**Kick-off: 20-litre crop-spraying quadcopter, flight platform**

Spraying contractors who run their own fleets want a quadcopter for fields that tractors can't enter. They pay for repairs and lose income while a machine stands. We build the platform; tank and battery are existing modules. Plan for 4,000 a year, at a factory cost of about $2,800 each.

**Targets**
- Lift 20 kg of liquid, with full thrust at least 1.5 times the loaded weight.
- Hover 8 minutes fully loaded on one battery.
- Platform without tank and battery: 25 kg at most.
- Within 2.4 m square ready to fly, and 1.5 m square for a pickup bed.
- Drop size changeable in flight. Spray parts at least 80 mm above the ground when parked.
- Hold height over crops, see obstacles ahead, steer to satellite correction and send the pilot a picture.
- Survive landing at twice the loaded weight.
- Work at 0 to 45 °C in pesticide mist, with a daily hose-down and no trapped liquid.
- Motor, its electronics, blades or spray head changed in the field with hand tools, without soldering.

**Given interfaces**
- Tank: 3 kg empty. It stands on four conical cups at one height: the front pair 152 mm apart, the rear pair 241 mm apart and 165 mm behind. A front bolt needs a 10 mm hole, 33.5 mm below the cups' plane; a rear sprung bolt needs a 30 × 6 mm slot. Its pumps deliver through two M12 bulkhead couplings.
- Battery: 48 V, 960 Wh, 6.5 kg. It drops into a bay 204 mm wide and hangs on a rib on each flank, over a blade connector.

We have assembly, machining and electronics lines. Regional suppliers cover composites, plastics, rubber, castings, forgings, sheet, extrusion, welding, spinning and printing.

**Design reasoning**

### What must be lifted

I budget 19.5 kg for the platform, but a piece-by-piece estimate comes nearer 22 kg, so I size with that: 22 + 6.5 + 3 + 20 = 51.5 kg, or 505 N. Each rotor carries 126 N in hover. The 1.5 margin asks for 190 N; I design for 220 N.

Landing at twice the weight puts 2 × 505 / 4 = 250 N on each leg.

### Propellers against the battery and the pickup

Eight minutes from 960 Wh allows 7.2 kW. I estimate 6 kW in hover with 1,016 mm propellers, which gives 9.6 minutes. Hover power rises roughly as diameter falls: at 800 mm it would be 7.6 kW and 7.6 minutes, too short.

Motors 1,102 mm apart leave 86 mm between neighbouring tips. The open machine is 1,102 + 1,016 = 2,118 mm square. That won't fit the pickup, so something must fold.

| Choice | Taken | Alternative | Why it loses |
|---|---|---|---|
| Folding | Blades only; about 1.29 m square stowed | Hinged arms | The fixed arms already fit 1.5 m; four loaded hinges add cost and play |
| Arms | 6061 tube, 40 × 2 mm | Carbon tube | Saves about 0.8 kg of 51.5, but costs more |
| Blades | Moulded glass-filled nylon | Carbon lay-up | 32,000 blades a year, and blades are the commonest repair |
| Motor electronics | Finned cases on the arms | All between the decks | Under the propellers they get moving air, and each changes alone |
| Spray | Spinning discs | Pressure nozzles | Disc speed changes drop size in flight; a nozzle must be swapped |

### Keeping trim as the tank empties

The tank sits between the rotors, its cups' middle 22.5 mm behind centre. Full, it weighs 226 N and makes 226 × 0.0225 = 5.1 N m, a difference of about 9 N between the front and rear rotor pairs. The battery hangs behind it, electronics and radar ahead. The body therefore lies forward, and the arms differ: 500 mm from deck edge to motor in front, 640 mm at the rear.

### From arm to deck

Two 2.5 mm plates, 50 mm apart, sandwich split clamps round the tubes. The rear arm is the worse: 220 N × 0.624 m from motor to clamp collar = 137 N m. On a section modulus of 2,160 mm³ that is 64 MPa. At the 25 mm cable hole nearest the clamp the moment is only 37 N m, or about 35 MPa on the cut section before local concentration; fatigue there is still to be worked out. Pegs stop the tube from turning.

Two side beams reach back round the battery. They kink by 9°, and their flanges stop short of the kink, so a 5 mm doubler bridges it. A landing twists each beam by 250 N × 123 mm = 31 N m; the tail panel's ears share two bolts of each rear leg socket and keep the legs from splaying.

### Direct drive

| Per rotor | Needed | Given |
|---|---|---|
| Hover | 5.9 N m at 2,200 rpm | 6 N m rated |
| Full thrust | 10.8 N m at 2,900 rpm | 11 N m peak |
| Speed | 2,900 rpm | 85 × 48 = 4,080 rpm unloaded |

Thrust follows speed squared: 126 × (2,900 / 2,200)² = 219 N. No gearbox is needed. But both torques take 98% of the motor's rating, and a full tank adds about 2 N to each rear rotor. The motors need a heat run at 45 °C, and a longer stator if they fail it. The torque constant is 60 / (2π × 85) = 0.112 N m/A, so full thrust takes 96 A in the phases.

A bought stator sits on a cast base, and its magnet ring in a cast bell. Two 6002 bearings carry the 15 mm shaft. Thrust passes through the shaft's collar, circlip, inner rings and spacer into the upper bearing, then into a lip of the base. A wave washer preloads both bearings with 50 N.

### Blades that fold and stay straight

At full speed a blade of about 187 g pulls 0.187 × 0.22 m × (304 rad/s)² = 3.8 kN. The 8 mm shoulder bolt takes it in double shear: 3,800 / 100 mm² = 38 MPa. The nylon eye is weaker: 3,800 / (20 × 11) = 17 MPa before bending and notch. Its creep and fatigue, warm and wet, must be worked out before release. This pull also straightens the blades, so they need no lock. The shoulder ends 0.6 mm inside the lower jaw, so the nut can set hinge friction. Foam holders grip the tube and the folded tips.

The shank is 10.4 mm thick. Solid nylon that thick leaves voids, so I mould a spar first and a skin over it.

### Liquid down, motor dry

The spray heads hang under the rear rotors, their discs 331 mm below the blades. Liquid runs inward under a fixed floor and falls round a sleeve onto the disc. The sleeve surrounds the shaft and keeps liquid from the motor. A 60 mm disc at 16,000 rpm has a rim speed of 50 m/s. The shaft's tip stays 101 mm above ground.

Nose tub, antenna posts, radome and spray stalks have drain holes.

### Power, signals and sensors

Hover takes 6,000 / 48 = 125 A, and the peak is 300 A. Two copper bars split it into four pairs of 8 mm² leads. A hub board fuses the 48 V outlets and makes separate 12 V rails for the flight computer and sensors. The drive bus joins only flight computer and motor controllers.

The flight computer, about 0.45 kg, stands on four 1.2 N/mm gel mounts: √(4,800 / 0.45) / 2π = 16 Hz, below the rotors' 37 Hz in hover. Radars, camera, satellite antennas, connectors, bearings and motor kits are bought.

Leads and the 8 mm spray hoses run inside the arms. Keyed plugs pass the tube grommets, and 100 mm of slack lets them be drawn out.

### Pieces and how 4,000 a year makes them

| Pieces | Material | Process and what it asks |
|---|---|---|
| Decks, beams, doublers, tail panel, cross member, latch plate, nose frame, flight floor | 5052-H32 | Laser, brake where bent; reliefs where bends meet |
| Arm tubes, legs, skid sleeves | 6061-T6 | Sawn or mandrel-bent tube, bent before ageing; jig-drilled |
| Bay walls, cable ducts | 6063-T6 | Sawn extrusion; constant section |
| Root clamps, mounts, motor bases and bells, controller and flight cases, leg sockets, spray stalks and pods | A380 | Die casting; draft, thin walls, stock only on machined fits |
| Blade clamps | 6061-T6 | Forged, aged, milled, reamed |
| Shafts; inner spacers | 303 stainless; 6061-T6 | Turned; shaft seats ground |
| Bus bars | Copper | Sawn, drilled, tinned |
| Blades, spars, covers, bearing plates, saddles, seats, guides, antenna posts; socket shells | PA6-GF30; V0 grade | Injection moulding; even walls |
| Spray feed, inlet, disc | Acetal | Injection moulding |
| Hood, cowl, tub, bumpers, caps; radome | ASA | Moulded; radome sawn from tube |
| Hub case; lens and window | PC-ABS V0; PC | Injection moulding |
| Gaskets, blade holders | Foam | Die-cut; pressed |
| Shoes, lead seals | EPDM | Pressed |
| Boards | FR4 | Etched |

### Building and repairing it

Walls go on the lower deck, then clamps and tubes. The finished tail slides in, the harness is threaded and the upper deck closes the frame. Legs, controllers, mounts, motors and spray heads follow, then hub, nose, antennas and propellers.

A motor comes off with four screws and the plug beneath it. A controller has four side screws. Its phase plug lies under the motor and its lamp plug behind the bumper, so both come off first. Its power plug is reached from the empty tank bay and its signal plug by lowering the hub; the new leads are then drawn through the arm.

### Check against the brief

| Target | Verdict |
|---|---|
| 20 kg, 1.5 × weight | Met by calculation: 880 / 505 = 1.74 |
| 8 min hover | To be tested: 9.6 min to empty by calculation, but only 8.2 min with 15% left in the battery |
| 25 kg platform | Met: 19.5 kg budget, about 22 kg estimated; to be weighed |
| 2.4 m open, 1.5 m stowed | Met: 2.12 m, 1.29 m |
| 80 mm under spray parts | Met: 101 mm |
| Drop size in flight | Speed control provided; drop spectrum to be tested |
| Height, obstacles, position, picture | Equipment fitted; to be tested |
| Landing at twice weight | To be tested, once the stresses in legs, sockets and beams are worked out, also for one skid touching first |
| 0 to 45 °C, mist, hose-down | To be tested; the skid tubes have no open drain yet, and each needs a hole at its lowest line |
| Field repair without soldering | Plugs and screws throughout; drawing a new controller's leads through the arm is to be tested |
| Tank and battery interfaces | Met as drawn: cups 152 and 241 mm apart, 165 mm between pairs; 10 mm hole 33.5 mm below; 30 × 6 mm slot; two M12 couplings; 204 mm bay. Both modules are still to be tried in it |
| $2,800 | Open: not costed, and every piece must be priced before release; metal tubes, castings and moulded blades serve it |

My trade-offs: nylon blades rely on the two shots fusing, and I estimate flutter at 3,700 rpm warm and wet, against 2,900 in use; they must be whirled. Hinge friction needs resetting as washers wear. Controllers need a heat run, and the boards' discharge protection a test. There is no stop button: disarming stops the motors, and pulling the battery isolates the machine.

design.py (build123d, millimetres) builds the pieces and their assembly, and ends with product, the parts list, where each made piece names the folder of its shop programs. Its other words: bodies: what moves as one, the first standing still; joins: how the copies of a body hold; joints: a tree, each at 0 in the pose drawn; cables: drawn only; order: each copy with the way it comes from, and how far; show: about six seconds of the product at work; carries: the load of its use; yearly: how many are made in a year; spec: the ratings, loads, sizes and flows of such a product; drives: what moves each axis; tools: tool points with their payload; balances: it walks, flies, swims or balances. Part 1 of 4:

FILE: design.py
"""Crop-spraying quadcopter of the 20 litre class: the flight platform, with tank and battery taken off and the blades stowed."""

import math
from collections import defaultdict, namedtuple
from functools import cache

from build123d import *


ADD, CUT, KEEP = Mode.ADD, Mode.SUBTRACT, Mode.INTERSECT
X, Y, Z = Vector(1, 0, 0), Vector(0, 1, 0), Vector(0, 0, 1)
SIDES = (-1, 1)
CENTRE = [(0, 0)]

# Shop sizes
WALL = 2.5  # mouldings and die castings
SHEET = 2.5  # decks, side beams and nose frame; also the inner bend radius
DRAFT, PIN_DRAFT = 1, 0.6
STOCK = 0.6  # left on castings for machining
LEAD_IN, EDGE_BREAK = 0.5, 0.3  # chamfers
CLEAR = {3: 3.4, 4: 4.5, 5: 5.5, 6: 6.6}  # clearance holes, ISO 273 medium
CLINCH_HOLE = {3: 4.2, 4: 5.4, 5: 6.4}
RIVET_HOLE = 4.1
GASKET_T, GASKET_LAND, GASKET_GAP = 2, 4, 1.4  # bosses stop the foam gaskets at 30% squeeze
PILOT = {2.9: 2.3, 3.5: 2.8}  # for thread-forming screws

# Layout. An arm's frame has its origin where the motor's axis meets the tube's, with x outward.
MOTOR_XY = 551
ARM_Z = 297
FRONT_SWEEP, REAR_SWEEP = 36, 55
FRONT_REACH, REAR_REACH = 500, 640  # motor axis to the deck's edge
TUBE_D, TUBE_WALL = 40, 2
TUBE_END = 53
TUBE_R = TUBE_D / 2
POWER_PORT_X, PHASE_PORT_X, MOTOR_PORT_X, SPRAY_PORT_X = -169, -78, 24, -7.5
PORT_D, PORT_BORE, SMALL_PORT_D, SMALL_PORT_BORE = 25, 19, 16, 12  # grommets that the plugs pass
SPOUT_X, SPOUT_HOLE = -75, 14.5
PEG_D, PEG_HOLE = 6, 6.2  # pegs clock the tube in its clamps
SLIT = 0.5  # each half of a clamp stops this short of the middle

# Deck and root clamps
DECK_GAP = 50
DECK_LOW, DECK_HIGH = ARM_Z - DECK_GAP / 2, ARM_Z + DECK_GAP / 2  # inner faces
DECK_UNDER, DECK_TOP = DECK_LOW - SHEET, DECK_HIGH + SHEET
DECK_FRONT = [(102, -319, 6), (178, -214, 6), (174, -196, 6), (160, -188, 10), (160, -110, 60), (174, -48, 20)]
DECK_REAR = [(213, 7, 4), (156, 47, 3), (150, 58, 4), (117, 58, 4), (114, 8, 10), (56, -66, 10)]
LOWER_EAR = [(186, -31, 3), (236, -31, 4), (236, -3, 4), (211, -3, 2)]  # the antenna post is bolted between the two ears
UPPER_EAR = [(186, -31, 3), (224, -26, 7), (224, -8, 7), (211, -5, 2)]
CLAMP_LENGTH, CLAMP_WIDTH, CLAMP_COLLAR = 100, 64, 16
CLAMP_BOLT_X, CLAMP_BOLT_Y = (-12, -40, -90), 26.5
CLAMP_PEG_X = -65
BAY_WALL_LENGTH, BAY_WALL_FLANGE, BAY_WALL_T = 110, 20, 2
BAY_RIVETS = [(-42, 11), (42, 11)]
COUPLER_X, COUPLER_Z, COUPLER_HOLE = 22, 9, 12.2
TANK_BOLT_HOLE = 10  # in the rear wall, for the tank's front bolt
FRONT_SEAT, REAR_SEAT, SEAT_D, SEAT_Z = (76, -60), (120.5, 105), 20, DECK_TOP + 6  # the tank's shoulders lie on four cones, above all screw heads
CLAMP_BOLTS = [(x, side * CLAMP_BOLT_Y) for x in CLAMP_BOLT_X for side in SIDES]
CLAMP_SCREWS, CLAMP_SCREW_SEAT = [(CLAMP_PEG_X, side * CLAMP_BOLT_Y) for side in SIDES], 5  # hold a pair and its tube on the lower deck
CLAMP_PINS, CLAMP_PIN_HOLE = [(x, 0) for x in CLAMP_BOLT_X[1:]], 4.5  # locate a clamp in its deck

# Motor mount
MOUNT_END, MOUNT_PAD_X = 57.5, 61
MOUNT_TOP, MOUNT_BOTTOM, MOUNT_HALF = 52, -38, 42
MOUNT_SEAT_Y = 11  # under the heads of the clamp screws
MOUNT_UPPER_SCREWS, MOUNT_LOWER_SCREWS = [(-33, 28), (43, 28)], [(-33, -28), (33, -28)]
MOUNT_RIB_X, MOUNT_PEG_X = (-33, 6, 43), 6
MOUNT_VENT, MOUNT_VENTS = (25, 8), [(-14, 7), (25, 7)]  # the motor's cooling air enters under the flanks
MOTOR_FEET = [(x, y) for x in (-47, 47) for y in (-30, 30)]
STALK_SCREWS = [(x, y) for x in (-22, 22) for y in (-6, 6)]
LAMP_SCREW_Y, LAMP_Z = 7, 22
MOUNT_SECTION = [(0, MOUNT_TOP + 1.1), (MOUNT_HALF, MOUNT_TOP + 0.3, 2), (MOUNT_HALF, 43, 1), (39, 41), (39, 13, 3), (25, 1, 3), (23.5, -10, 3), (MOUNT_SEAT_Y, -22), (MOUNT_SEAT_Y, MOUNT_BOTTOM - 0.4, 1), (0, MOUNT_BOTTOM - 0.7)]
MOUNT_ROOM = [(0, 49.5), (36.5, 48.4, 1), (36.5, 14.2, 1), (22.6, 2.3), (21.1, -8.8), (8.5, -21), (8.5, -35, 1), (0, -35.5)]
MOUNT_SIDE = [(MOUNT_END, 60), (MOUNT_END, -21, 2), (44, -26, 2), (42, -45)]
MOUNT_ROOM_SIDE = [(MOUNT_END - WALL, 60), (MOUNT_END - WALL, -20.2), (41.6, -24), (39.5, -45)]

# Motor; heights are above the tube's axis
MOTOR_D = 98
BELL_BOTTOM, BELL_CEILING, BELL_TOP, HUB_TOP, COVER_TOP = 62, 109, 112, 128, 119
FOOT_TOP = 57
BASE_WEB, PHASE_EXIT = 3.5, (-35, 0)  # the phase leads leave through a grommet in the web
SHAFT_D, BEARING_OD, BEARING_RING, BEARING_W = 15, 32, 20.4, 9  # bearing 6002
BALL_D, BALL_CIRCLE, RACEWAY_R = 4.76, (SHAFT_D + BEARING_OD) / 2, 2.45
LOWER_BEARING_Z, UPPER_BEARING_Z = 57, 91
LIP_Z = UPPER_BEARING_Z + BEARING_W
LIP_D, COLUMN_D, COLUMN_TOP = 27, 40, 103
STATOR_D, STATOR_Z, STATOR_H, SLOTS = 84, 68, 30, 36
AIR_GAP, MAGNET_T, YOKE_D, POLES = 0.5, 2.5, 94, 42
YOKE_TOP = STATOR_Z + STATOR_H + 1
SHAFT_BOTTOM, GROOVE_D, GROOVE_W = 54, 14.3, 1.1  # groove to DIN 471
SHAFT_FIT, SHAFT_SEAT, HUB_BORE = 15.01, 15.54, 15.5  # k5 in the bearings; the journal passes the bell freely, and the seat is 0.04 tight
BELL_GAP = 2  # over the base's rim: more than the wave washer's travel
COLLAR_D, COLLAR_H, SPIGOT_D = 18, 2, 10  # the spigot centres the blade clamps
INNER_SPACER = (19, 15.2)
PILOT_D, PILOT_Z = BEARING_OD - 0.5, (2, 4.5)  # a collar keeps the inner spacer on the axis until the shaft is in
WAVE_H = 1.6
PLATE_LENGTH, PLATE_SCREW_Y, COVER_SCREW_Y = 59, 24, 28
COVER_VANES, COVER_EYE_D = 36, 44
TIP_HOLE = 7  # in the cover, for the tips of the pivot screws
HUB_SCREWS = [(x, y) for x in (-7.5, 7.5) for y in (-14, 14)]
PLATE_SCREWS = [(0, side * PLATE_SCREW_Y) for side in SIDES]
COVER_SCREWS = [(0, side * COVER_SCREW_Y) for side in SIDES]
SPACER_LENGTH = UPPER_BEARING_Z - LOWER_BEARING_Z - BEARING_W
COVER_UNDER = COVER_TOP - 2

# Propeller
PROP_D = 1016
PIVOT_Y, PIVOT_D, PIVOT_BORE, PIVOT_SHOULDER, PIVOT_THREAD = 41, 8, 8.02, 25, 11  # shoulder screw to ISO 7379
PIVOT_WASHER = (12, 6.4, 1.6)  # ISO 7089
PIVOT_TAKE_UP = 0.6  # the shoulder ends this far inside the lower jaw, so that the lock nut draws the jaws in and sets the blade's friction
EYE_D, EYE_FLAT = 32, 0.3  # the flat takes the gate
WEAR_T, WEAR_PINCH = 1, 0.03  # the nut draws the jaws onto the wear washers by this much
BUSH_D, BUSH_BORE = 12, 8.1  # moulded into the eye
JAW_T, JAW_D, JAW_H = 6.3, 34, (PIVOT_SHOULDER + PIVOT_TAKE_UP) / 2
EYE_T = 2 * (JAW_H - JAW_T - WEAR_T)
BLADE_Z = HUB_TOP + JAW_H
PROP_TOP = BLADE_Z + JAW_H
TOE_IN, STOW_SKEW = 1.4, 0.6  # the stowed blades close toward their tips
BACK_FOLD = 115.5  # from spread until the blade meets the clamp
# From the pivot: leading edge, trailing edge, thickness, pitch angle, drop
BLADE_STATIONS = [(4, 13.5, -13.5, 10.4, 0, 0), (25, 14, -14, 10.4, 2, 0), (50, 17, -20, 10, 8.5, 0.3), (80, 23, -35, 9.2, 14, 0.3), (110, 29, -49, 8.5, 15, 0.5), (142, 31, -55, 8, 14, 1),
                  (182, 31, -53, 7.2, 12.5, 2), (232, 29, -48, 6.2, 11, 3), (290, 26, -42, 5.2, 10, 5), (350, 23, -33, 4.2, 9, 7), (405, 20, -27, 3.2, 8, 9), (442, 16, -23, 2.5, 7.5, 11),
                  (PROP_D / 2 - PIVOT_Y, 6, -20, 1.8, 7, 13)]
BLADE_LAND, SHANK_LAND, SHANK_END = 0.9, 5, 100  # thickness of the edges; those of the shank are blunt and run out
# A blade is solid but moulded in two shots of one nylon, a spar and a skin over it, so that neither is thick enough to leave voids
# At each station: where the spar begins and ends along the chord
SPAR_CHORDS = [(0.12, 0.88), (0.11, 0.88), (0.08, 0.87), (0.06, 0.83), (0.05, 0.8), (0.05, 0.79), (0.06, 0.76), (0.09, 0.7), (0.13, 0.62), *[(0.17, 0.54)] * 4]
SPAR_SHARE, SPAR_END, SPAR_LAND, SPAR_EYE_D = 0.4, 340, 1.2, 26  # its share is of the blade's thickness
SPAR_PIPS, PIP = [(3, 0.35), (5, 0.2), (5, 0.6), (7, 0.35), (8, 0.35)], (4, 1.8)  # station and place along the chord; in the second mould, retracting pins hold the spar down on them
HOLDER_T, HOLDER_FRONT_X, HOLDER_REAR_X = 30, -420, -368
HOLDER_SLOT_Y, HOLDER_SLOT_Z, HOLDER_BORE = 32, 132, 37  # the bore grips the tube
HOLDER_LEAN = 12  # the rear holders sit turned inboard on their tubes
HOLDER_OFF_X = -280  # where a holder leaves its tube, clear of the legs
PIVOTS = [(0, side * PIVOT_Y) for side in SIDES]
FORGE_STOCK, FORGE_DRAFT = 1, 5
JAW_STEP_Y = 21
HOLDER_OUTLINE = [(-76, 158, 18), (76, 158, 18), (76, 98, 10), (56, 86, 8), (56, 20, 5), (22, 16, 3), (0, 16), (0, -16), (22, -16, 3), (56, -22, 4), (56, -38, 4), (30, -48, 10), (-56, -48, 14), (-56, 86, 8), (-76, 98, 10)]

# Turned profiles of the motor as (radius, z)
BASE_BORE = [(BEARING_OD / 2 + LEAD_IN, MOUNT_TOP), (BEARING_OD / 2, MOUNT_TOP + LEAD_IN), (BEARING_OD / 2, LIP_Z), (LIP_D / 2, LIP_Z), (LIP_D / 2, COLUMN_TOP + 2)]  # H7 for two bearings 6002
BASE_SEAT = [(COLUMN_D / 2 - LEAD_IN, COLUMN_TOP), (COLUMN_D / 2 - 0.02, COLUMN_TOP - LEAD_IN), (COLUMN_D / 2 - 0.02, STATOR_Z), (COLUMN_D / 2 + 4, STATOR_Z)]
BELL_SEAT = [(YOKE_D / 2 + 0.02 + LEAD_IN, BELL_BOTTOM), (YOKE_D / 2 + 0.02, BELL_BOTTOM + LEAD_IN), (YOKE_D / 2 + 0.02, YOKE_TOP), (YOKE_D / 2 - 3, YOKE_TOP)]
BELL_RECESS = [(COLLAR_D / 2 + 0.2, HUB_TOP), (COLLAR_D / 2 + 0.2, HUB_TOP - COLLAR_H), (HUB_BORE / 2 + LEAD_IN, HUB_TOP - COLLAR_H), (HUB_BORE / 2 - 0.2, HUB_TOP - COLLAR_H - LEAD_IN - 0.2)]
SHAFT_JOURNAL = [(SHAFT_FIT / 2 - LEAD_IN, SHAFT_BOTTOM), (SHAFT_FIT / 2, SHAFT_BOTTOM + LEAD_IN), (SHAFT_FIT / 2, LIP_Z + 1), (SHAFT_SEAT / 2, LIP_Z + 2), (SHAFT_SEAT / 2, HUB_TOP - COLLAR_H),
                 (COLLAR_D / 2, HUB_TOP - COLLAR_H)]
SHAFT_SPIGOT = [(SPIGOT_D / 2 - 0.8, PROP_TOP + 1), (SPIGOT_D / 2 - 0.02, PROP_TOP), (SPIGOT_D / 2 - 0.02, HUB_TOP - 0.3), (COLLAR_D / 2, HUB_TOP - 0.3)]

# Speed controller
ESC_X0, ESC_X1, ESC_HALF = -187, -60, 24
ESC_SKIRT_Z, ESC_LEDGE_Z, ESC_ROOF_Z, ESC_FIN_Z = 10, 26, 39, 45
ESC_SKIRT_HALF, ESC_DRAFT = 21.5, 3
ESC_FINS, ESC_FIN_PITCH = 24, 5.2
ESC_SCREW_X, ESC_SCREW_Z = (-171, -76), 19
ESC_MID = (ESC_X0 + ESC_X1) / 2
ESC_BOARD, ESC_BOARD_Z = (119, 36), 28.5  # the capacitor stacks on both its faces, 5 high, lie within the potting
ESC_BOARD_HOLES = [(-36, 0), (38, 0)]
ESC_NOTCH = (9, 4.5)
ESC_POWER_HOLES, ESC_PHASE_HOLES = [(POWER_PORT_X - ESC_MID, y) for y in (4.2, -4.2)], [(PHASE_PORT_X - ESC_MID, y) for y in (7.3, -7.3, 0)]  # all over the grommets' bores
ESC_BUS_X, ESC_LAMP_X = POWER_PORT_X - 6.5, PHASE_PORT_X + 6  # where the two thin leads leave the board
ESC_VENT_Z, ESC_POTTING_Z = 34, 22.2  # the end screw closes the hole by which the potting is bled
ESC_PAD, ESC_PAD_X, ESC_PAD_Y = (36, 5, 1), 14, 7  # thermal pads over the two rows of transistors
BOARD_T, FET_H, PAD_SQUEEZE = 1.6, 1, 0.25
ESC_PAD_Z = ESC_BOARD_Z + BOARD_T + FET_H
SPOUT_BORE, SPOUT_Z, SPOUT_TOP = 10, -25, -17
SADDLE_TOP = ESC_LEDGE_Z - 0.2

# Bumper and lamp
BUMPER_WIDTH, BUMPER_TOP, BUMPER_BOTTOM = 66, 83, -38
BUMPER_FACE = [(91, 90), (93, 62, 12), (80, 42, 25), (80, 2, 25), (89, -14, 12), (84, -45)]
BUMPER_RIM = [(55, 140), (55, 66), (59, 57), (59, -22), (48, -30), (48, -100)]
LENS, LENS_X = (30, 58), 76
LENS_DISH = [(15, 57, 12), (20, 24, 70), (17, -7, 16), (5, -18, 6)]  # half outline of the shallow dish round the lens
LAMP_BOARD = (22, 48)
LAMP_SCREWS = [(side * LAMP_SCREW_Y, LAMP_Z) for side in SIDES]
LAMP_LEAD_Z = 4

# Atomizer
NECK_D, NECK_BOTTOM = 28, -112
POD_D, POD_BOTTOM, POD_SCREW_Y = 40, -152, 22
FEED_D, CHAMBER_D, FEED_FLOOR, FEED_BOTTOM, BARB_X = 30, 25, -171, -179, -28
DISC_D, DISC_Z, DISC_RIBS = 60, -190, 24
DISC_SEAT = -182
SPRAY_MOTOR_SCREWS = [(-8, 0), (8, 0)]
SPRAY_LEAD_Y, SPRAY_LEAD_HOLE = 6, 9  # the motor's plug passes
STALK_FLANGE = 3
STALK_DRAIN_D, STALK_DRAIN_Z = 4, NECK_BOTTOM + 5  # a cross hole just above the pod's collar drains the stalk
POD_CEILING = NECK_BOTTOM - WALL
POD_SCREWS = [(0, side * POD_SCREW_Y) for side in SIDES]
HOSE_D, HOSE_BORE, HOSE_BEND_R, HOSE_TOP = 12, 8, 30, -38
HOSE_RUN = [(SPOUT_X, 0, HOSE_TOP), (SPOUT_X, 0, -60), (BARB_X, 0, -128), (BARB_X, 0, FEED_FLOOR)]
BARB_D, BARB_LENGTH, HOSE_CLAMP_AT = 8.8, 12, 5
BARB_TOP = FEED_FLOOR + BARB_LENGTH
PASSAGE_D, PASSAGE_X, PASSAGE_Z = 3.3, -38, (FEED_FLOOR + FEED_BOTTOM) / 2  # its mouth is tapped M4 for a plug

# Nose. The hood's frame has y up the slope and z square to the top.
HOOD_NOSE, HOOD_SLOPE = (0, -436, 311), 30
HOOD = Plane(HOOD_NOSE, x_dir=(1, 0, 0), z_dir=Vector(0, 0, 1).rotate(Axis.X, HOOD_SLOPE))
HOOD_CROWN_R, HOOD_CROWN_AT = 2000, (0, 105, 3)
# Facets of the right half: a point and the outward normal
HOOD_BROW = ((0, 196, 0), (0, 0.14, 1))
HOOD_FACETS = [((0, 0, 0), (0, -1, 0.12)), ((66.5, 0, 0), (0.6, -0.78, 0.16)), ((63, 0, 0), (0.53, 0.02, 0.85)), ((93, 20, -20), (1, 0.03, 0.1)),
               ((58, 228, -2), (0.7, 0.68, 0.2)), ((0, 229, 0), (0, 1, 0.25)), HOOD_BROW]
HOOD_RIM = [(-60, -68), (12, -68), (48, -46), (84, -36), (100, -15), (142, -15), (150, -32), (300, -32)]
HOOD_CHIN = [(66, -56), (76, -72)]
HOOD_LENGTH, COWL_HALF = 236.4, 117.8  # over the flats for the gates
HOOD_VENT = [(69, -8, 1.5), (84, -17, 1.5), (84, -50, 1.5), (79, -50, 1.5), (71, -30, 1.5)]
HOOD_PANEL = [(56, -11, 3), (61, -50, 3)]  # half outline of the sunk panel round the camera
HOOD_SEAT, HOOD_SCREWS, VENT_SCREW = -32, [(-72, 199), (72, 199)], (77.5, -27)
FACE_PLATE_U, CAMERA_W = 17, -27
CAMERA_SCREW_X = 14
COWL_FACETS = [(HOOD.from_local_coords((0, 0, HOOD_SEAT)), HOOD.z_dir), ((115, -250, 348), (0.72, -0.35, 0.6)), ((118, 0, DECK_TOP), (1, 0, 0.1)), ((118, -191, DECK_TOP), (0.59, 0.56, 0.58)),
               ((0, -138, DECK_TOP), (0, 0.7, 0.71)), ((0, -278, DECK_TOP), (0, -1, 0.1)), ((118, -250, DECK_TOP), (0.8, -0.6, 0.1))]
COWL_LUGS = [(-76, -286), (76, -286), (-45, -130), (45, -130)]
COWL_HATCH = (56, 225)
TUB_FLOOR = 184
TUB_FACETS = [((0, 0, TUB_FLOOR), (0, 0, -1)), ((85, 0, DECK_UNDER), (1, 0, -0.025)), ((0, -383, DECK_UNDER), (0, -1, -0.03)), ((0, -305, TUB_FLOOR), (0, -0.64, -0.77)), ((0, -180, DECK_UNDER), (0, 1, -0.12))]
TUB_RIM = [(-440, 264), (-324, 331), (-321, DECK_UNDER), (-140, DECK_UNDER)]
TUB_MOUTH = [(79, 345), (76, 228)]
TUB_LUGS = [(-93, -305), (93, -305), (-30, -172), (30, -172)]
TUB_DRAIN_D, TUB_DRAIN = 8, (55, -212)  # in the floor, behind the terrain radar
NOSE_HALF, NOSE_REAR_Y = 70, -258
NOSE_BOLTS = [(x, y) for x in (-40, 40) for y in (-305, -270)]
NOSE_PORT_Y = -345
RADAR_AT, RADAR_D, RADAR_CAP = (0, -424, 212), 75, 9
RADAR_EAR_ANGLE, RADAR_EAR_HOLES = 35, (61, 75)
RADAR_TURN = 45  # from the ears: the radar looks 10 degrees up, and so level in forward flight
TERRAIN_Y, TERRAIN_SCREW_X = -258, 40
FLIGHT_Y, FLIGHT_CASE, FLIGHT_BOARD = -251, (90, 98, 32), (80, 88)
GEL_D, GEL_H, GEL_THREAD = 12, 10, 6  # four soft mounts tune the 0.45 kg computer to 16 Hz, under the rotors' 37 Hz
FLIGHT_EARS = [(x, y) for x in (-34, 34) for y in (-55, 55)]
FLIGHT_POSTS = [(x, y) for x in (-34, 34) for y in (-38, 38)]
FLIGHT_SOCKETS = [(x, 2) for x in (-26, 0, 26)]
FLIGHT_COAX = [(x, 26) for x in (-21, 21, -7, 7)]
FLIGHT_RTK_PLUGS, FLIGHT_RADIO_PLUGS = [(-32, -30), (20, -30)], [(-2, 30), (32, 30)]
FLIGHT_BOARD_Z, FLIGHT_CORNER, FLIGHT_FOOT, FLIGHT_VENT, COAX_THREAD = 4, 6, 3, (0, 39), 6
GASKET_HOLE = 9  # round the bosses under the flight case
ROUND_PLUG_TOP, COAX_PLUG_TOP = 10, 11  # above the flight case
DECK_PORT_Y = -165
WINDOW_T = 1.2
RADAR_MODULE = (20, 56, 2 * NOSE_HALF + 2 * (RADAR_CAP - WALL) - 0.4)

# Hub. Heights are above the tray's rim.
HUB_Y, HUB_CASE, HUB_ROOM, HUB_BOARD = -125.5, (104, 72), (96, 50), (93, 47)
HUB = Pos(0, HUB_Y, DECK_UNDER)  # it goes in through the lower deck
HUB_DEPTH, HUB_SOCKET_BODY, HUB_SOCKET_SEAT = 18, 7, 3
LID_TOP, HUB_BOARD_Z, HUB_SOCKET_Z = GASKET_GAP + WALL, GASKET_GAP - HUB_SOCKET_BODY, GASKET_GAP + HUB_SOCKET_SEAT
LID_SCREWS = [(x, y) for x in (-47, 0, 47) for y in (-32, 32)]
HUB_POSTS, HUB_EARS = [(-42, 0), (42, 0)], [(-62, 0), (62, 0)]
HUB_ROW, HUB_DRIVE_X, HUB_SPRAY_X, HUB_INLET_X = 18, 37, 17, 27
HUB_PAYLOAD, HUB_TERRAIN, HUB_BATTERY, HUB_FLIGHT, HUB_INLET = (-HUB_SPRAY_X, -HUB_ROW), (HUB_SPRAY_X, -HUB_ROW), (-HUB_INLET_X, 0), (0, 0), (HUB_INLET_X, 0)
# Each kind of outlet has a coding that no other plug fits: the plug's thread, the panel thread, the places
HUB_SOCKETS = {"Drive": (8, 10, [(side * HUB_DRIVE_X, end * HUB_ROW) for end in SIDES for side in SIDES]), "Outlet": (8, 10, [*((side * HUB_SPRAY_X, HUB_ROW) for side in SIDES), HUB_PAYLOAD]),
               "Sensor": (8, 10, [HUB_TERRAIN, HUB_BATTERY]), "Flight": (12, 16, [HUB_FLIGHT]), "Inlet": (12, 16, [HUB_INLET])}

# Antenna posts
ANTENNA_AT, POST_D, POST_TOP, POST_BOTTOM = (260, -17), 42, 352, 250
POST_BOLT, POST_SCREW, POST_ARM_TOP = [(-45, 0)], [(-31, 0)], 308
ANTENNA_D, ANTENNA_TOP, ANTENNA_SCREW_Z = 28, 398, 342
POST_MOUTH = 18.5  # inner radius at the top
POST_DRAIN_D, POST_DRAIN_AT, POST_DRAIN_SLOPE = 4, (-14.2, 0, POST_BOTTOM + 4), 30  # falls from the floor, below the whip's plug, through the inboard side
COAX_Y, COAX_Z = 7, 296
HELIX_TOP, HELIX_LENGTH, WHIP_STUD = ANTENNA_TOP - 2, 40, 10

# Tail
BAY_HALF, BAY_BACK, BAY_RIM = 102, 240, 360
TAIL_T, TAIL_EAR_Z = 4, (250, 334)  # the tail panel's ears keep the rear legs from splaying
BEAM_KINK_Y, BEAM_KINK = 128, 9
BEAM_BOLTS = [(135, 49), (133, 26)]
DOUBLER_T, DOUBLER_FRONT, DOUBLER_END = 5, 44, 173  # bridges the kink, where the beam has no flanges
DOUBLER_REAR_RIVETS, DOUBLER_FRONT_RIVETS = [(142, 310), (165, 316), (165, 274)], [(-62, -3), (-62, 21), (-35, 10), (-35, 21)]  # the front ones from the duct's middle
GUIDE_AT, GUIDE_DEPTH, GUIDE_CATCH, GUIDE_SCREWS = (187, 292), 12, 38, [(0, 10), (0, 28)]  # from the seat of the battery's rib
GUIDE_OUTLINE, GUIDE_CHANNEL = [(10.5, -3, 3), (10.5, 45, 12), (15, 62)], [(8, 0, 1), (8, 45.3, 14), (12.7, 63)]
CROSS_Y, CROSS_Z0, CROSS_Z1 = 130, 282, 312
CROSS_RIVETS = [(145, 293), (158, 293)]
LATCH_X, LATCH_UPPER_Z, LATCH_LOWER_Z = 32, 298, 267
LATCH_SLOT = (30, 6, 2, (0, 297))  # through cross member and latch plate, for the tank's sprung bolt
SOCKET_HALF, SOCKET_Z0, SOCKET_Z1, SOCKET_FRONT, SOCKET_BACK = 46, 262, 366, 230, 289
CONTACT_Z, SOCKET_SCREWS = 334, [(x, z) for x in (-33, 33) for z in (323, 345)]
SOCKET_LOW_SCREWS = [(-33, 275), (33, 275)]
SOCKET_BOSS, SOCKET_BOSS_D = (0, 279), 14
BOX_HALF, BOX_Z0, BOX_Z1, BOX_EARS = 82, 258, 326, [(-88.5, 283), (88.5, 283)]  # the socket cover's wings close over the lead seals
BOX_RIM = BAY_BACK + TAIL_T + GASKET_GAP
BUS_X, BUS_Y, BUS_BAR = 13, {-1: 256, 1: 273}, (20, 78, 3)  # minus and plus are stepped, so that each pole's leads pass the other's bar in free air
Lug = namedtuple("Lug", "width palm barrel reach")
POWER_LUG, HUB_LUG, HUB_LUG_Z = Lug(10, 1.7, 7, 19), Lug(8, 0.8, 4, 17), 303
HARNESS_X, HARNESS_Z, HARNESS_LOW, GROMMET_HOLE = 63, 280, 272, 25
SEAL_POWER, SEAL_THIN, SEAL_LIP = (3.5, 6), (8.8, 2), 2  # places of the leads in a seal
SEAL_RECESS = (21, 1.5)
BUS_BOLTS = [(0, z - CONTACT_Z) for z in (HARNESS_Z - SEAL_POWER[1], HARNESS_Z + SEAL_POWER[1], HUB_LUG_Z)]
DUCT_LENGTH, DUCT_RIVETS = 60, [(-20, 18), (20, 18)]
CONTACT_FLANGE = 3
FUSE_SCREW, FUSE_BODY, FUSE_LUG = (27, HUB_LUG_Z + 5), (27, 20, 12), (5, 2)
BUS_TOP = 10  # above the terminal screw
DUCT_SECTION = [(25, 0), (25, 2), (12, 2), (12, 19), (-10, 19), (-10, 0), (-8, 0), (-8, 17), (10, 17), (10, 0)]

# Landing gear
LEG_D, LEG_WALL, LEG_BEND_R, LEG_BORE = 25, 2, 50, 25.2
SHOE, SHOE_SOLE, SHOE_STUD_D = (16, 44), 5.5, 9  # the skids stand on these at their ends, with the sleeves clear
SKID_X, SKID_Z, SKID_FRONT, SKID_REAR, SKID_JOINT = 226, LEG_D / 2 + SHOE_SOLE, -238, 275, -25
SLEEVE_D, SLEEVE_WALL, SLEEVE_LENGTH, SLEEVE_BOLT = 30, 2.5, 90, 25
SOCKET_FLANGE, SOCKET_MOUTH_D = 3, 31.5
Leg = namedtuple("Leg", "angle floor mouth bolt knee")  # angle to the flange, then lengths along the leg
FRONT_LEG, REAR_LEG = Leg(60, 18, 85, 55, 186), Leg(28, 40, 112, 92, 235)
FRONT_LEG_X = -22  # from the deck's edge
REAR_LEG_AT, REAR_LEG_RAKE = (228, 312), 26
REAR_LEG_BOLTS = [(x, y) for x in (12, 55) for y in (-25, 25)]
FRONT_LEG_BOLTS = [(x - FRONT_LEG_X, y) for x, y in CLAMP_BOLTS[:4]]
FRONT_FLANGE = [(-27, 32, 4), (-12, 34), (3, 34), (22, 32, 4)]  # half outlines; the die parts at their second corner
REAR_FLANGE = [(-42, 12, 8), (4, 33), (19, 33), (62, 31, 8), (84, 12, 6)]
FRONT_GUSSET, REAR_GUSSET = [(-26.5, 1), (-26.5, 3), (27, 76), (0, 1)], [(20, 1), (82, 1), (102, 41), (30, 14)]  # between flange and barrel

# Leads, and their keyed in-line plugs as (diameter, mated length)
POWER_LEAD, PHASE_LEAD, BUS_LEAD, THIN_LEAD = 5.5, 4, 3.5, 2.5
DRIVE_PLUG, SPRAY_PLUG, LAMP_PLUG, ANTENNA_PLUG = (16, 32), (8, 32), (7, 20), (4, 8)
PHASE_PLUG_AT, LAMP_PLUG_AT, SPRAY_PLUG_AT = (-5.5, 0, 40), (MOUNT_PAD_X - 9, 0, LAMP_LEAD_Z), (SPRAY_PORT_X, 0, MOUNT_BOTTOM - 17)  # under the motor, behind the bumper, in the stalk's mouth
POWER_PLUG_RUN = [(101, -1), (74, -50)]  # between the decks' open edges, where a hand reaches in from the tank's bay
POWER_LEVEL, SIGNAL_LEVEL, TOP_LEVEL = -8, 1, 18  # layers between the decks, above the arms' axes


# ---------------------------------------------------------------- Frames

Arm = namedtuple("Arm", "name side rear at reach sense")  # sense: 1 turns anticlockwise from above


def arm_frame(side, rear):
    heading = REAR_SWEEP if rear else -FRONT_SWEEP
    at = Location((side * MOTOR_XY, MOTOR_XY if rear else -MOTOR_XY, ARM_Z), (0, 0, heading if side > 0 else 180 - heading))
    name = ("rear " if rear else "front ") + ("right" if side > 0 else "left")
    return Arm(name, side, rear, at, REAR_REACH if rear else FRONT_REACH, -side if rear else side)


ARMS = [arm_frame(side, rear) for rear in (False, True) for side in SIDES]


def spot(frame, *point):
    return (frame * Pos(*point)).position


def way(frame, direction):
    return spot(frame, direction) - frame.position


def facing(point, direction):
    """A place whose z points along direction."""
    return Plane(Vector(point), z_dir=direction).location


def root_frame(arm):
    return arm.at * Pos(-arm.reach, 0, 0)


def bay_wall_frames():
    """Left, right and rear wall between the decks; y points into the bay."""
    return [Location((-158, -143, ARM_Z), (0, 0, -90)), Location((158, -143, ARM_Z), (0, 0, 90)), Location((0, -67, ARM_Z), (0, 0, 180))]


def antenna_frame(side):
    return Location((side * ANTENNA_AT[0], ANTENNA_AT[1], 0), (0, 0, 90 - 90 * side))


def leg_socket_frame(side, rear):
    """The socket's flange lies on z = 0, and the leg leans toward x."""
    if rear:
        return Plane((side * (BAY_HALF + SHEET), *REAR_LEG_AT), x_dir=(-Z).rotate(Axis.X, REAR_LEG_RAKE), z_dir=X * side).location
    return root_frame(arm_frame(side, False)) * Location((FRONT_LEG_X, 0, DECK_UNDER - ARM_Z), (180, 0, 0))


def leg_plane(leg):
    """In the socket's frame: z along the leg."""
    return Plane(Rot(0, 90 - leg.angle, 0))


def radar_cap_frame(side):
    return Plane(Vector(RADAR_AT) + X * side * NOSE_HALF, x_dir=Y.rotate(Axis.X, RADAR_EAR_ANGLE), z_dir=X * side).location


def radar_frame():
    """In the middle of the radome; the radar looks along -x."""
    return radar_cap_frame(1) * Location((0, 0, -NOSE_HALF), (0, 0, -RADAR_TURN))


def duct_frame(side):
    """On the inner face of a side beam's front half: x along it, y up, z toward the tank."""
    bend = Location((side * (BAY_HALF + 2 * SHEET), BEAM_KINK_Y, 288), (0, 0, side * BEAM_KINK))
    return bend * Plane((-side * 2 * SHEET, -72, 0), x_dir=Y * -side, z_dir=X * -side).location


def guide_frame(side):
    """On the inner face of a side beam's rear half: y up, z toward the battery."""
    return Plane((side * BAY_HALF, *GUIDE_AT), x_dir=Y * -side, z_dir=X * -side).location


def bus_frame(pole):
    """On the front of a bus bar at its terminal: y up, z to the rear."""
    return Plane((pole * BUS_X, BUS_Y[pole], CONTACT_Z), x_dir=-X, z_dir=Y).location


def lug_frame(pole, side, bolt):
    """The lead leaves along x, to that side of the machine. The left lugs lie on the right ones."""
    return bus_frame(pole) * Location((*bolt, BUS_BAR[2] + POWER_LUG.palm * (side < 0)), (0, 0, 90 + 90 * side))


def seal_frame(side):
    """On the front of the tail panel: x outward, z forward."""
    return Plane((side * HARNESS_X, BAY_BACK, HARNESS_Z), x_dir=X * side, z_dir=-Y).location


def brow_plane():
    return Plane(HOOD_BROW[0], x_dir=X, z_dir=HOOD_BROW[1])


# ---------------------------------------------------------------- Sketches and features

Bore = namedtuple("Bore", "at along d depth tapped", defaults=[False])


def mirrored(half):
    """A whole outline from its right half."""
    return [*half, *((-p[0], *p[1:]) for p in reversed(half))]


def corner_arc(before, corner, after, radius):
    """Start, middle and end of the arc that rounds a corner."""
    a, b = (before - corner).normalized(), (after - corner).normalized()
    half = math.radians(a.get_angle(b)) / 2
    setback = radius / math.tan(half)
    return corner + a * setback, corner + (a + b).normalized() * (radius / math.sin(half) - radius), corner + b * setback


def outline(points, radius=0):
    """A sketch through corners (x, y) or (x, y, radius)."""
    corners, runs, edges = [Vector(*p[:2]) for p in points], [], []
    for k, p in enumerate(points):
        r = p[2] if len(p) > 2 else radius
        runs.append(corner_arc(corners[k - 1], corners[k], corners[(k + 1) % len(points)], r) if r else (corners[k],))
    for last, run in zip(runs[-1:] + runs, runs):
        if (run[0] - last[-1]).length > 1e-6:
            edges.append(Edge.make_line(last[-1], run[0]))
        if len(run) > 1:
            edges.append(Edge.make_three_point_arc(*run))
    face = Face(Wire(edges))
    return face if face.normal_at().Z > 0 else outline(points[::-1], radius)


def span(x0, x1, y0, y1, radius=0):
    return outline([(x0, y0), (x1, y0), (x1, y1), (x0, y1)], radius)


def oblong_corners(length, width, radius):
    return [(x * length / 2, y * width / 2, radius) for x, y in ((-1, -1), (1, -1), (1, 1), (-1, 1))]


def oblong(length, width, radius=0, at=(0, 0)):
    return span(at[0] - length / 2, at[0] + length / 2, at[1] - width / 2, at[1] + width / 2, radius)


def prism(sketch, z0, z1, draft=0):
    """The sketch drawn from z0 to z1, narrowing by draft on the way."""
    rise = Z * abs(z1 - z0)
    solid = Solid.extrude_taper(sketch, rise, draft) if draft else Solid.extrude(sketch, rise)
    return Pos(0, 0, z0) * (solid if z1 > z0 else solid.mirror(Plane.XY))


def pad(sketches, z0, z1, draft=0, on=Plane.XY, mode=ADD):
    """Extrudes one sketch, or a list of them, from z0 to z1 above a plane."""
    add([on.location * prism(s, z0, z1, draft) for s in (sketches if isinstance(sketches, list) else [sketches])], mode=mode)


def posts(points, d, z0, z1, draft=0, on=Plane.XY, mode=ADD):
    """Round bosses or holes, d across at z0, narrowing by draft toward z1."""
    height = abs(z1 - z0)
    planes = [Plane((*p, z0), x_dir=X, z_dir=Z * (z1 - z0)) for p in points]
    tip = d / 2 - height * math.tan(math.radians(draft))
    add([on.location * (Solid.make_cone(d / 2, tip, height, p) if draft else Solid.make_cylinder(d / 2, height, p)) for p in planes], mode=mode)


def turned(profile, on=Plane.XY, mode=ADD):
    """Revolves corners (radius, z) about the plane's z."""
    revolve(on.location * Plane.XZ.location * outline(profile), Axis(on.origin, on.z_dir), mode=mode)


def ring(outer, inner, z0, z1, mode=ADD):
    turned([(inner / 2, z0), (outer / 2, z0), (outer / 2, z1), (inner / 2, z1)], mode=mode)


def around(solid, count, first=0, mode=ADD):
    with PolarLocations(0, count, first):
        add(solid, mode=mode)


def drill(bores):
    for d in sorted({b.d for b in bores}):
        add([Solid.make_cylinder(d / 2, b.depth + 0.2, Plane(Vector(b.at), z_dir=b.along).offset(-0.2)) for b in bores if b.d == d], mode=CUT)


def bend(on, start, end, angle, thick=SHEET):
    """Bends the sheet that lies on a plane along its edge start to end, which has the sheet on its right. Gives the flange's plane: x along the edge, y away from it."""
    a, b = on.from_local_coords(start), on.from_local_coords(end)
    edge = Plane(a, x_dir=b - a, z_dir=on.z_dir)
    centre = 2 * thick if angle > 0 else -thick
    section = edge.location * Plane.XZ.location * span(0, (b - a).length, 0, thick)
    revolve(section, Axis(a + on.z_dir * centre, (b - a) * angle), abs(angle))
    return Plane(edge.location * Pos(0, 0, centre) * Rot(angle, 0, 0) * Pos(0, 0, -centre))


def panel(on, points, thick=SHEET):
    pad(outline(points), 0, thick, on=on)


def gasket(rim, window, holes=()):
    with BuildPart() as foam:
        pad(outline(rim), 0, GASKET_T)
        pad(outline(window), 0, GASKET_T, mode=CUT)
        if holes:
            posts(holes, GASKET_HOLE, 0, GASKET_T, mode=CUT)
    return foam.part


def faceted(facets, limit, radius, inset=0, blank=None):
    """A symmetric body bounded by facets and closed by the limit plane, with edges of that radius, inset all round."""
    core = blank or Pos(-1000, -1000, -1000) * Solid.make_box(2000, 2000, 2000)
    for point, normal in [limit, *facets]:
        point, normal = Vector(point), Vector(normal).normalized()
        for side in SIDES if abs(normal.X) > 1e-6 else (1,):
            plane = Plane((side * point.X, point.Y, point.Z), z_dir=(side * normal.X, normal.Y, normal.Z))
            core = core.split(plane.offset(-inset), Keep.BOTTOM).solid()
    return core.fillet(radius - inset, [e for e in core.edges() if (Vector(limit[0]) - e.center()).dot(limit[1]) > inset + 0.1])


# ---------------------------------------------------------------- Arms

def tube_start(reach):
    return -reach - CLAMP_LENGTH


def tube_bores(reach):
    through, near_wall = TUBE_D + 4, 12
    return [*(Bore((x, 0, TUBE_R), -Z, PORT_D, near_wall) for x in (POWER_PORT_X, PHASE_PORT_X, MOTOR_PORT_X)), Bore((SPOUT_X, 0, -TUBE_R), Z, SPOUT_HOLE, near_wall),
            Bore((SPRAY_PORT_X, 0, -TUBE_R), Z, SMALL_PORT_D, near_wall), Bore((MOUNT_PEG_X, TUBE_R, 0), -Y, PEG_HOLE, through), Bore((CLAMP_PEG_X - reach, 0, TUBE_R), -Z, PEG_HOLE, through)]


def arm_tube(reach):
    with BuildPart() as tube:
        with BuildSketch(Plane.YZ.offset(tube_start(reach))):
            Circle(TUBE_R)
            Circle(TUBE_R - TUBE_WALL, mode=CUT)
        extrude(amount=TUBE_END - tube_start(reach))
        drill(tube_bores(reach))
    return tube.part


def make_front_arm_tube():
    return arm_tube(FRONT_REACH)


def make_rear_arm_tube():
    return arm_tube(REAR_REACH)


def curved_grommet(outer, inner, hole, bore):
    """As it lies in the wall of a tube with those radii."""
    lip = 2
    with BuildPart() as wall:
        turned([(inner, -hole), (outer, -hole), (outer, hole), (inner, hole)], on=Plane.YZ)
        posts(CENTRE, hole, 0, 2 * outer, mode=CUT)
    with BuildPart() as grommet:
        ring(hole + 5, bore, 0, 2 * outer)
        turned([(inner - lip, -hole), (outer + lip, -hole), (outer + lip, hole), (inner - lip, hole)], on=Plane.YZ, mode=KEEP)
        add(wall.part, mode=CUT)
    return grommet.part


def make_tube_grommet():
    return curved_grommet(TUBE_R, TUBE_R - TUBE_WALL, PORT_D, PORT_BORE)


def make_spray_grommet():
    return curved_grommet(TUBE_R, TUBE_R - TUBE_WALL, SMALL_PORT_D, SMALL_PORT_BORE)


def make_inline_plug(d, length):
    """Plug and socket, mated, along z."""
    r, half = d / 2, length / 2
    with BuildPart() as plug:
        turned([(0, -half), (0.85 * r, -half), (r, 3 - half), (r, -1), (r - 0.6, -1), (r - 0.6, 1), (r, 1), (r, half - 3), (0.85 * r, half), (0, half)])
    return plug.part


def make_root_clamp():
    top, half = DECK_GAP / 2, CLAMP_WIDTH / 2
    with BuildPart() as clamp:
        posts(CENTRE, TUBE_D + 2 * WALL, -CLAMP_LENGTH - 1, CLAMP_COLLAR + 1, on=Plane.YZ)
        pad(span(-CLAMP_LENGTH, CLAMP_COLLAR, -half, half), SLIT, top, 1.5, mode=KEEP)
        pad(span(1 - CLAMP_LENGTH, 0, -half - 1, half + 1, 3), SLIT, SLIT + 3, 3)
        pad([oblong(4, 2 * CLAMP_BOLT_Y, at=(x, 0)) for x in CLAMP_BOLT_X], SLIT, top, 1.5)
        pad(span(-4.5, -0.5, -half, half, 1.5), SLIT, top, 1.5)  # closes the gap between the decks
        posts(CLAMP_BOLTS, 12, SLIT, top, DRAFT)
        posts(CLAMP_BOLTS, CLEAR[5], SLIT, top, -1.2, mode=CUT)
        posts(CLAMP_SCREWS, 12.6, SLIT, top, DRAFT)
        posts(CLAMP_SCREWS, 7.4, CLAMP_SCREW_SEAT, top, -1.2, mode=CUT)
        posts(CLAMP_SCREWS, CLEAR[4], SLIT, CLAMP_SCREW_SEAT, -2, mode=CUT)
        posts(CLAMP_PINS, 7, TUBE_R, top, 3)
        posts(CLAMP_PINS, CLAMP_PIN_HOLE - 0.2, top, top + 2, 10)
        posts(CENTRE, TUBE_D, -CLAMP_LENGTH - 1, CLAMP_COLLAR + 1, on=Plane.YZ, mode=CUT)  # seat for 40 mm tube
        posts([(CLAMP_PEG_X, 0)], PEG_D, TUBE_R + 1, TUBE_R - TUBE_WALL, 4)
    return clamp.part


def mount_blank(section, side, start, draft):
    with BuildPart() as blank:
        pad(outline([(-p[0], *p[1:]) for p in section]), -70, 70, on=Plane.YZ)
        pad(outline(mirrored(side)), start, MOUNT_HALF + 1, draft, on=Plane.XZ, mode=KEEP)
    return blank.part


@cache
def mount_room():
    """The hollow of the right mount half, between its ribs and bosses."""
    side = Plane.XZ
    with BuildPart() as room:
        add(mount_blank(MOUNT_ROOM, MOUNT_ROOM_SIDE, 0, 1.6))
        pad([oblong(4.6, 56, at=(x, 2)) for x in MOUNT_RIB_X], 40, -1, 1.4, on=side, mode=CUT)
        posts(MOUNT_UPPER_SCREWS, 16, 40, MOUNT_SEAT_Y - WALL, 2, on=side, mode=CUT)
        posts(MOUNT_UPPER_SCREWS + MOUNT_LOWER_SCREWS, 10.5, MOUNT_SEAT_Y, -1, 2, on=side, mode=CUT)
        pad([oblong(7, 14, 1, (x, -32)) for x, y in STALK_SCREWS if y < 0], MOUNT_SEAT_Y, -1, 2, on=side, mode=CUT)
        pad([oblong(18, 10, 1, (x * 1.06, 50)) for x, y in MOTOR_FEET if y < 0], 40, 23, 2, on=side, mode=CUT)
        posts([(MOUNT_PEG_X, 0)], 9, 26, TUBE_R - 1, 2, on=side, mode=CUT)
        posts(CENTRE, TUBE_D, -100, TUBE_END + 1, on=Plane.YZ)  # seat for 40 mm tube
        posts([(MOUNT_PEG_X, 0)], PEG_D, TUBE_R + 1, TUBE_R - TUBE_WALL, 4, on=side, mode=CUT)
        pad(outline(mirrored([(39, 1), (37, -31, 5)])), 47, 100)  # window under the motor
        pad(Pos(PHASE_EXIT) * outline(mirrored([(11.5, 1), (11, -11, 6)])), 47, 100)  # clears the motor's grommet
        pad(outline([(1, -1), (-4, 0, 2), (-4, 8, 2), (1, 9)]), 50, 100, on=Plane.YZ)  # lamp lead
        pad(Pos(SPRAY_PORT_X, 0) * outline(mirrored([(5.5, 1), (5, -5, 2)])), -30, -100)  # atomizer lead
    return room.part

@cache
def mount_casting():
    with BuildPart() as mount:
        add(mount_blank(MOUNT_SECTION, MOUNT_SIDE, SLIT, DRAFT))
        pad(span(MOUNT_END - 2, MOUNT_PAD_X + STOCK, -4, 48, 1.5), SLIT, 13, 1.5, on=Plane.XZ)  # carries the bumper
        pad(span(-10, 32, 17, 21, 1.8), 38, 40.5, 5, on=Plane.XZ)  # bead along the flank
        add(mount_room(), mode=CUT)
        pad([oblong(*MOUNT_VENT, 2, at) for at in MOUNT_VENTS], 38, 22, 2, on=Plane.XZ, mode=CUT)
        posts(MOUNT_UPPER_SCREWS, 9.4, MOUNT_SEAT_Y, MOUNT_HALF, -2, on=Plane.XZ, mode=CUT)
    return mount.part


def mount_bores(side):
    """side -1 takes the screws' heads, side 1 their threads."""
    cross = [Bore((x, side * SLIT, z), Y * side, 5 if side > 0 else CLEAR[5], MOUNT_SEAT_Y + 1, side > 0) for x, z in MOUNT_UPPER_SCREWS + MOUNT_LOWER_SCREWS]
    feet = [Bore((x, y, MOUNT_TOP), -Z, 5, 9, True) for x, y in MOTOR_FEET if y * side > 0]
    stalk = [Bore((x, y, MOUNT_BOTTOM), Z, 3, 8, True) for x, y in STALK_SCREWS if y * side > 0]
    return cross + feet + stalk + [Bore((MOUNT_PAD_X, side * LAMP_SCREW_Y, LAMP_Z), -X, 3, 7, True)]


def mount_half(side):
    with BuildPart() as mount:
        add(mount_casting())
        if side > 0:
            mirror(about=Plane.XZ, mode=Mode.REPLACE)
        pad(span(-70, MOUNT_PAD_X, -50, 50), MOUNT_BOTTOM, MOUNT_TOP, mode=KEEP)  # milled faces
        drill(mount_bores(side))
        drill([Bore(b.at, Z, 2.5, b.depth + 1) for b in mount_bores(side) if b.along == Z])
    return mount.part


def make_mount_right():
    return mount_half(-1)


def make_mount_left():
    return mount_half(1)


def bumper_body(inset):
    with BuildPart() as body:
        half = BUMPER_WIDTH / 2 - inset
        pad(span(-half, half, BUMPER_BOTTOM + inset, BUMPER_TOP - inset, 14 - inset), 40, 100, 1.5, on=Plane.YZ)
        face = outline([(20, 90), *BUMPER_FACE, (20, -45)])
        pad(Face(face.outer_wire().offset_2d(-inset)) if inset else face, -40, 40, on=Plane.XZ, mode=KEEP)
        fillet([e for e in body.edges() if e.bounding_box().min.X > 70 and (abs(e.center().Y) > 1 or not BUMPER_BOTTOM + 6 < e.center().Z < BUMPER_TOP - 6)], 8 - inset)
    return body.part


def behind_bumper_rim():
    return outline([*BUMPER_RIM, (-20, BUMPER_RIM[-1][1]), (-20, BUMPER_RIM[0][1])])


def lamp_outline(inset):
    return oblong(LENS[0] - 2 * inset, LENS[1] - 2 * inset, 10 - inset, (0, LAMP_Z))


def make_bumper():
    with BuildPart() as room:
        add(bumper_body(WALL))
        pad(lamp_outline(-2.2), 95, MOUNT_PAD_X, DRAFT, on=Plane.YZ, mode=CUT)  # the lamp's well
    with BuildPart() as dish:
        pad(outline(mirrored(LENS_DISH)), LENS_X, 99, on=Plane.YZ)
        add(Pos(-0.6, 0, 0) * bumper_body(0), mode=CUT)
    with BuildPart() as bumper:
        add(bumper_body(0))
        pad(behind_bumper_rim(), -40, 40, on=Plane.XZ, mode=CUT)
        add([room.part, dish.part], mode=CUT)
        pad(lamp_outline(-0.5), 99, LENS_X, DRAFT, on=Plane.YZ, mode=CUT)
        pad(lamp_outline(1.8), LENS_X, MOUNT_PAD_X + WALL, DRAFT, on=Plane.YZ, mode=CUT)
        posts(LAMP_SCREWS, CLEAR[3], MOUNT_PAD_X, LENS_X, on=Plane.YZ, mode=CUT)
        pad(oblong(10, 8, 3, (0, LAMP_LEAD_Z)), MOUNT_PAD_X + WALL, MOUNT_PAD_X, 2, on=Plane.YZ, mode=CUT)
    return bumper.part


def make_lamp_lens():
    with BuildPart() as lens:
        pad(lamp_outline(0), LENS_X, LENS_X + 3.5, 2, on=Plane.YZ)
        fillet(lens.edges().group_by(Axis.X)[-1], 1.5)
        pad(lamp_outline(2), LENS_X, LENS_X + 1.5, 2, on=Plane.YZ, mode=CUT)
    return lens.part


def board(size, holes, radius=2):
    with BuildPart() as card:
        pad(oblong(*size, radius), 0, BOARD_T)
        posts(holes, 3.2, 0, BOARD_T, mode=CUT)
    return card.part


def make_lamp_board():
    return board(LAMP_BOARD, [(y, 0) for y, _ in LAMP_SCREWS], 7)


# ---------------------------------------------------------------- Speed controllers

def esc_screw_axes():
    """Where each side screw meets the case's skirt, and the skirt's normal there."""
    y = ESC_SKIRT_HALF - (ESC_LEDGE_Z - ESC_SCREW_Z) * math.tan(math.radians(DRAFT))
    return [(Vector(x, side * y, ESC_SCREW_Z), (Y * side).rotate(Axis.X, -side * DRAFT)) for x in ESC_SCREW_X for side in SIDES]


def esc_vent():
    """On the case's inboard end."""
    return facing((ESC_X0 + (ESC_VENT_Z - ESC_LEDGE_Z) * math.tan(math.radians(ESC_DRAFT)), 0, ESC_VENT_Z), (-X).rotate(Axis.Y, ESC_DRAFT))


def esc_case_bores():
    return [*(Bore(at, -normal, 3, 7.5, True) for at, normal in esc_screw_axes()), *(Bore((ESC_MID + x, y, ESC_BOARD_Z + BOARD_T), Z, 3, 5.5, True) for x, y in ESC_BOARD_HOLES),
            Bore(esc_vent().position, way(esc_vent(), -Z), 3, 7, True)]


@cache
def esc_case_casting():
    ceiling = ESC_ROOF_Z - WALL
    with BuildPart() as room:
        pad(span(ESC_X0 + 2.7, ESC_X1 - 2.7, -19.3, 19.3, 2), ESC_SKIRT_Z, ceiling, 1.8)
        pad([oblong(8, 12, 2, (x, side * 20)) for x in ESC_SCREW_X for side in SIDES], ceiling, ESC_SCREW_Z - 3.5, 1.8, mode=CUT)
        pad(oblong(10, 7, 1, (ESC_X0, 0)), ceiling, ESC_VENT_Z - 3.5, 2, mode=CUT)
        posts([(ESC_MID + x, y) for x, y in ESC_BOARD_HOLES], 7, ceiling, ESC_BOARD_Z + BOARD_T, 2, mode=CUT)
        pad([oblong(ESC_PAD[0] + 1, ESC_PAD[1] + 0.5, 1, (ESC_MID + ESC_PAD_X, side * ESC_PAD_Y)) for side in SIDES], ceiling, ESC_PAD_Z + ESC_PAD[2] - PAD_SQUEEZE, 2, mode=CUT)
    with BuildPart() as case:
        pad(span(ESC_X0, ESC_X1, -ESC_HALF, ESC_HALF, 3), ESC_LEDGE_Z, ESC_ROOF_Z, ESC_DRAFT)
        pad(span(ESC_X0, ESC_X1, -ESC_SKIRT_HALF, ESC_SKIRT_HALF, 3), ESC_LEDGE_Z, ESC_SKIRT_Z, DRAFT)
        with Locations((ESC_MID, 0)), GridLocations(ESC_FIN_PITCH, 0, ESC_FINS, 1):
            add(prism(oblong(2.4, 2 * ESC_HALF - 3), ESC_ROOF_Z, ESC_FIN_Z, 4))
        add(room.part, mode=CUT)
        posts(CENTRE, TUBE_D, ESC_X0 - 1, ESC_X1 + 1, on=Plane.YZ, mode=CUT)
    return case.part


def make_controller_case():
    with BuildPart() as case:
        add(esc_case_casting())
        drill(esc_case_bores())
        drill([Bore(b.at, Z, 2.5, b.depth + 1) for b in esc_case_bores() if b.along == Z])
    return case.part


def saddle_section(grow, top=ESC_LEDGE_Z):
    """A U that follows the case's skirt and closes under the tube."""
    lean = math.radians(DRAFT)
    radius = (ESC_SKIRT_HALF - ESC_LEDGE_Z * math.tan(lean)) * math.cos(lean) + grow
    foot = Vector(radius * math.cos(lean), -radius * math.sin(lean))
    with BuildSketch() as section:
        with BuildLine():
            head = foot.X + (top - foot.Y) * math.tan(lean)
            Polyline(foot, (head, top), (-head, top), (-foot.X, foot.Y))
            ThreePointArc((-foot.X, foot.Y), (0, -radius), foot)
        make_face()
    return section.face()


def saddle_bores():
    return [Bore(at + normal * WALL, -normal, CLEAR[3], WALL + 1) for at, normal in esc_screw_axes()]


def saddle_room():
    with BuildPart() as room:
        pad(saddle_section(0, 30), ESC_X0 - 40, ESC_X1 + 40, on=Plane.YZ)
        pad([oblong(2.6, 60, at=(x, 0)) for x in (ESC_X0 + 3, ESC_MID, ESC_X1 - 3)], -24, -3, DRAFT, mode=CUT)  # cradle ribs
        posts(CENTRE, TUBE_D, ESC_X0, ESC_X1, on=Plane.YZ)
    return room.part


@cache
def saddle_moulding():
    spout = [(SPOUT_X, 0)]
    with BuildPart() as saddle:
        pad(saddle_section(WALL), ESC_X0 - 1, ESC_X1 + 1, on=Plane.YZ)
        pad(span(ESC_X0, ESC_X1, -30, 30), SADDLE_TOP, -30, DRAFT, mode=KEEP)
        posts(spout, 16, -19, SPOUT_Z, DRAFT)
        add(saddle_room(), mode=CUT)
        posts(spout, SPOUT_HOLE - 0.2, -22, SPOUT_TOP, DRAFT)  # enters the tube: locates the controller and guards the hose
        posts(spout, SPOUT_BORE, SPOUT_Z, -16, 0.5, mode=CUT)
    return saddle.part


def make_controller_saddle():
    with BuildPart() as saddle:
        add(saddle_moulding())
        drill(saddle_bores())
    return saddle.part


def make_controller_board():
    with BuildPart() as card:
        add(board(ESC_BOARD, ESC_BOARD_HOLES))
        pad([oblong(ESC_NOTCH[0], 2 * ESC_NOTCH[1], 1, (x - ESC_MID, side * ESC_BOARD[1] / 2)) for x in ESC_SCREW_X for side in SIDES], 0, BOARD_T, mode=CUT)
        posts(ESC_POWER_HOLES, 4.4, 0, BOARD_T, mode=CUT)
        posts(ESC_PHASE_HOLES, 3.8, 0, BOARD_T, mode=CUT)
    return card.part


def make_thermal_pad():
    with BuildPart() as thermal_pad:
        pad(oblong(*ESC_PAD[:2]), 0, ESC_PAD[2])
    return thermal_pad.part


def make_controller_potting():
    """Poured into the upturned case until board, capacitors and solder joints are covered."""
    with BuildPart() as potting:
        pad(span(ESC_X0 + 1.5, ESC_X1 - 1.5, -TUBE_R, TUBE_R, 2), ESC_POTTING_Z, ESC_ROOF_Z - 1)
        add([esc_case_casting(), Pos(ESC_MID, 0, ESC_BOARD_Z) * make_controller_board()], mode=CUT)
        pad([oblong(*ESC_PAD[:2], at=(ESC_MID + ESC_PAD_X, side * ESC_PAD_Y)) for side in SIDES], ESC_BOARD_Z, ESC_PAD_Z + ESC_PAD[2], mode=CUT)
        posts(plan(Pos(ESC_MID, 0), ESC_BOARD_HOLES), 5.8, ESC_BOARD_Z - 1.8, ESC_BOARD_Z + BOARD_T, mode=CUT)  # the screws' heads
        posts(CENTRE, 3.2, 0, -7, on=Plane(esc_vent()), mode=CUT)
    return potting.part


# ---------------------------------------------------------------- Motors

@cache
def motor_base_casting():
    under, web, rim = MOUNT_TOP - STOCK, MOUNT_TOP + BASE_WEB, MOTOR_D / 2 - 1
    seat, bore = COLUMN_D / 2, BEARING_OD / 2
    with BuildPart() as base:
        turned([(bore - 0.4, under), (rim, under), (rim - 0.3, BELL_BOTTOM - BELL_GAP), (rim - 2.3, BELL_BOTTOM - BELL_GAP), (rim - 2.7, web, 1), (seat + 2.4, web, 1.5), (seat + 2, STATOR_Z + STOCK), (seat + 0.9, STATOR_Z + STOCK),
                (seat + 0.3, COLUMN_TOP + STOCK), (LIP_D / 2 - 0.7, COLUMN_TOP + STOCK), (LIP_D / 2 - 0.4, LIP_Z - STOCK), (bore - 1.5, LIP_Z - STOCK)])
        for x, y in MOTOR_FEET:
            tip = math.hypot(x, y) + 6.5
            foot = outline([(rim - 1.5, -6.5), (tip, -6.5, 6), (tip, 6.5, 6), (rim - 1.5, 6.5)])
            pad(foot, under, FOOT_TOP, 2, on=Plane((0, 0, 0), x_dir=(x, y, 0)))
        posts(PLATE_SCREWS, 7, web - 1, web + 3.5, 3)
        with PolarLocations(0, 5, -120, 300):  # air inlets
            add(prism(outline([(25, -7), (41, -13), (41, 13), (25, 7)], 3), web + 1, under - 1, 4), mode=CUT)
        posts([PHASE_EXIT], SMALL_PORT_D, under, web + 1, -2, mode=CUT)
    return base.part


def motor_base_bores():
    return [Bore((*p, MOUNT_TOP), Z, CLEAR[5], 6) for p in MOTOR_FEET] + [Bore((*p, MOUNT_TOP), Z, 3, 8, True) for p in PLATE_SCREWS]


def make_motor_base():
    with BuildPart() as base:
        add(motor_base_casting())
        pad(oblong(140, 140), MOUNT_TOP, COLUMN_TOP, mode=KEEP)
        turned([(0, MOUNT_TOP), *BASE_BORE, (0, COLUMN_TOP + 2)], mode=CUT)
        turned([*BASE_SEAT, (COLUMN_D / 2 + 4, COLUMN_TOP)], mode=CUT)
        drill(motor_base_bores())
    return base.part
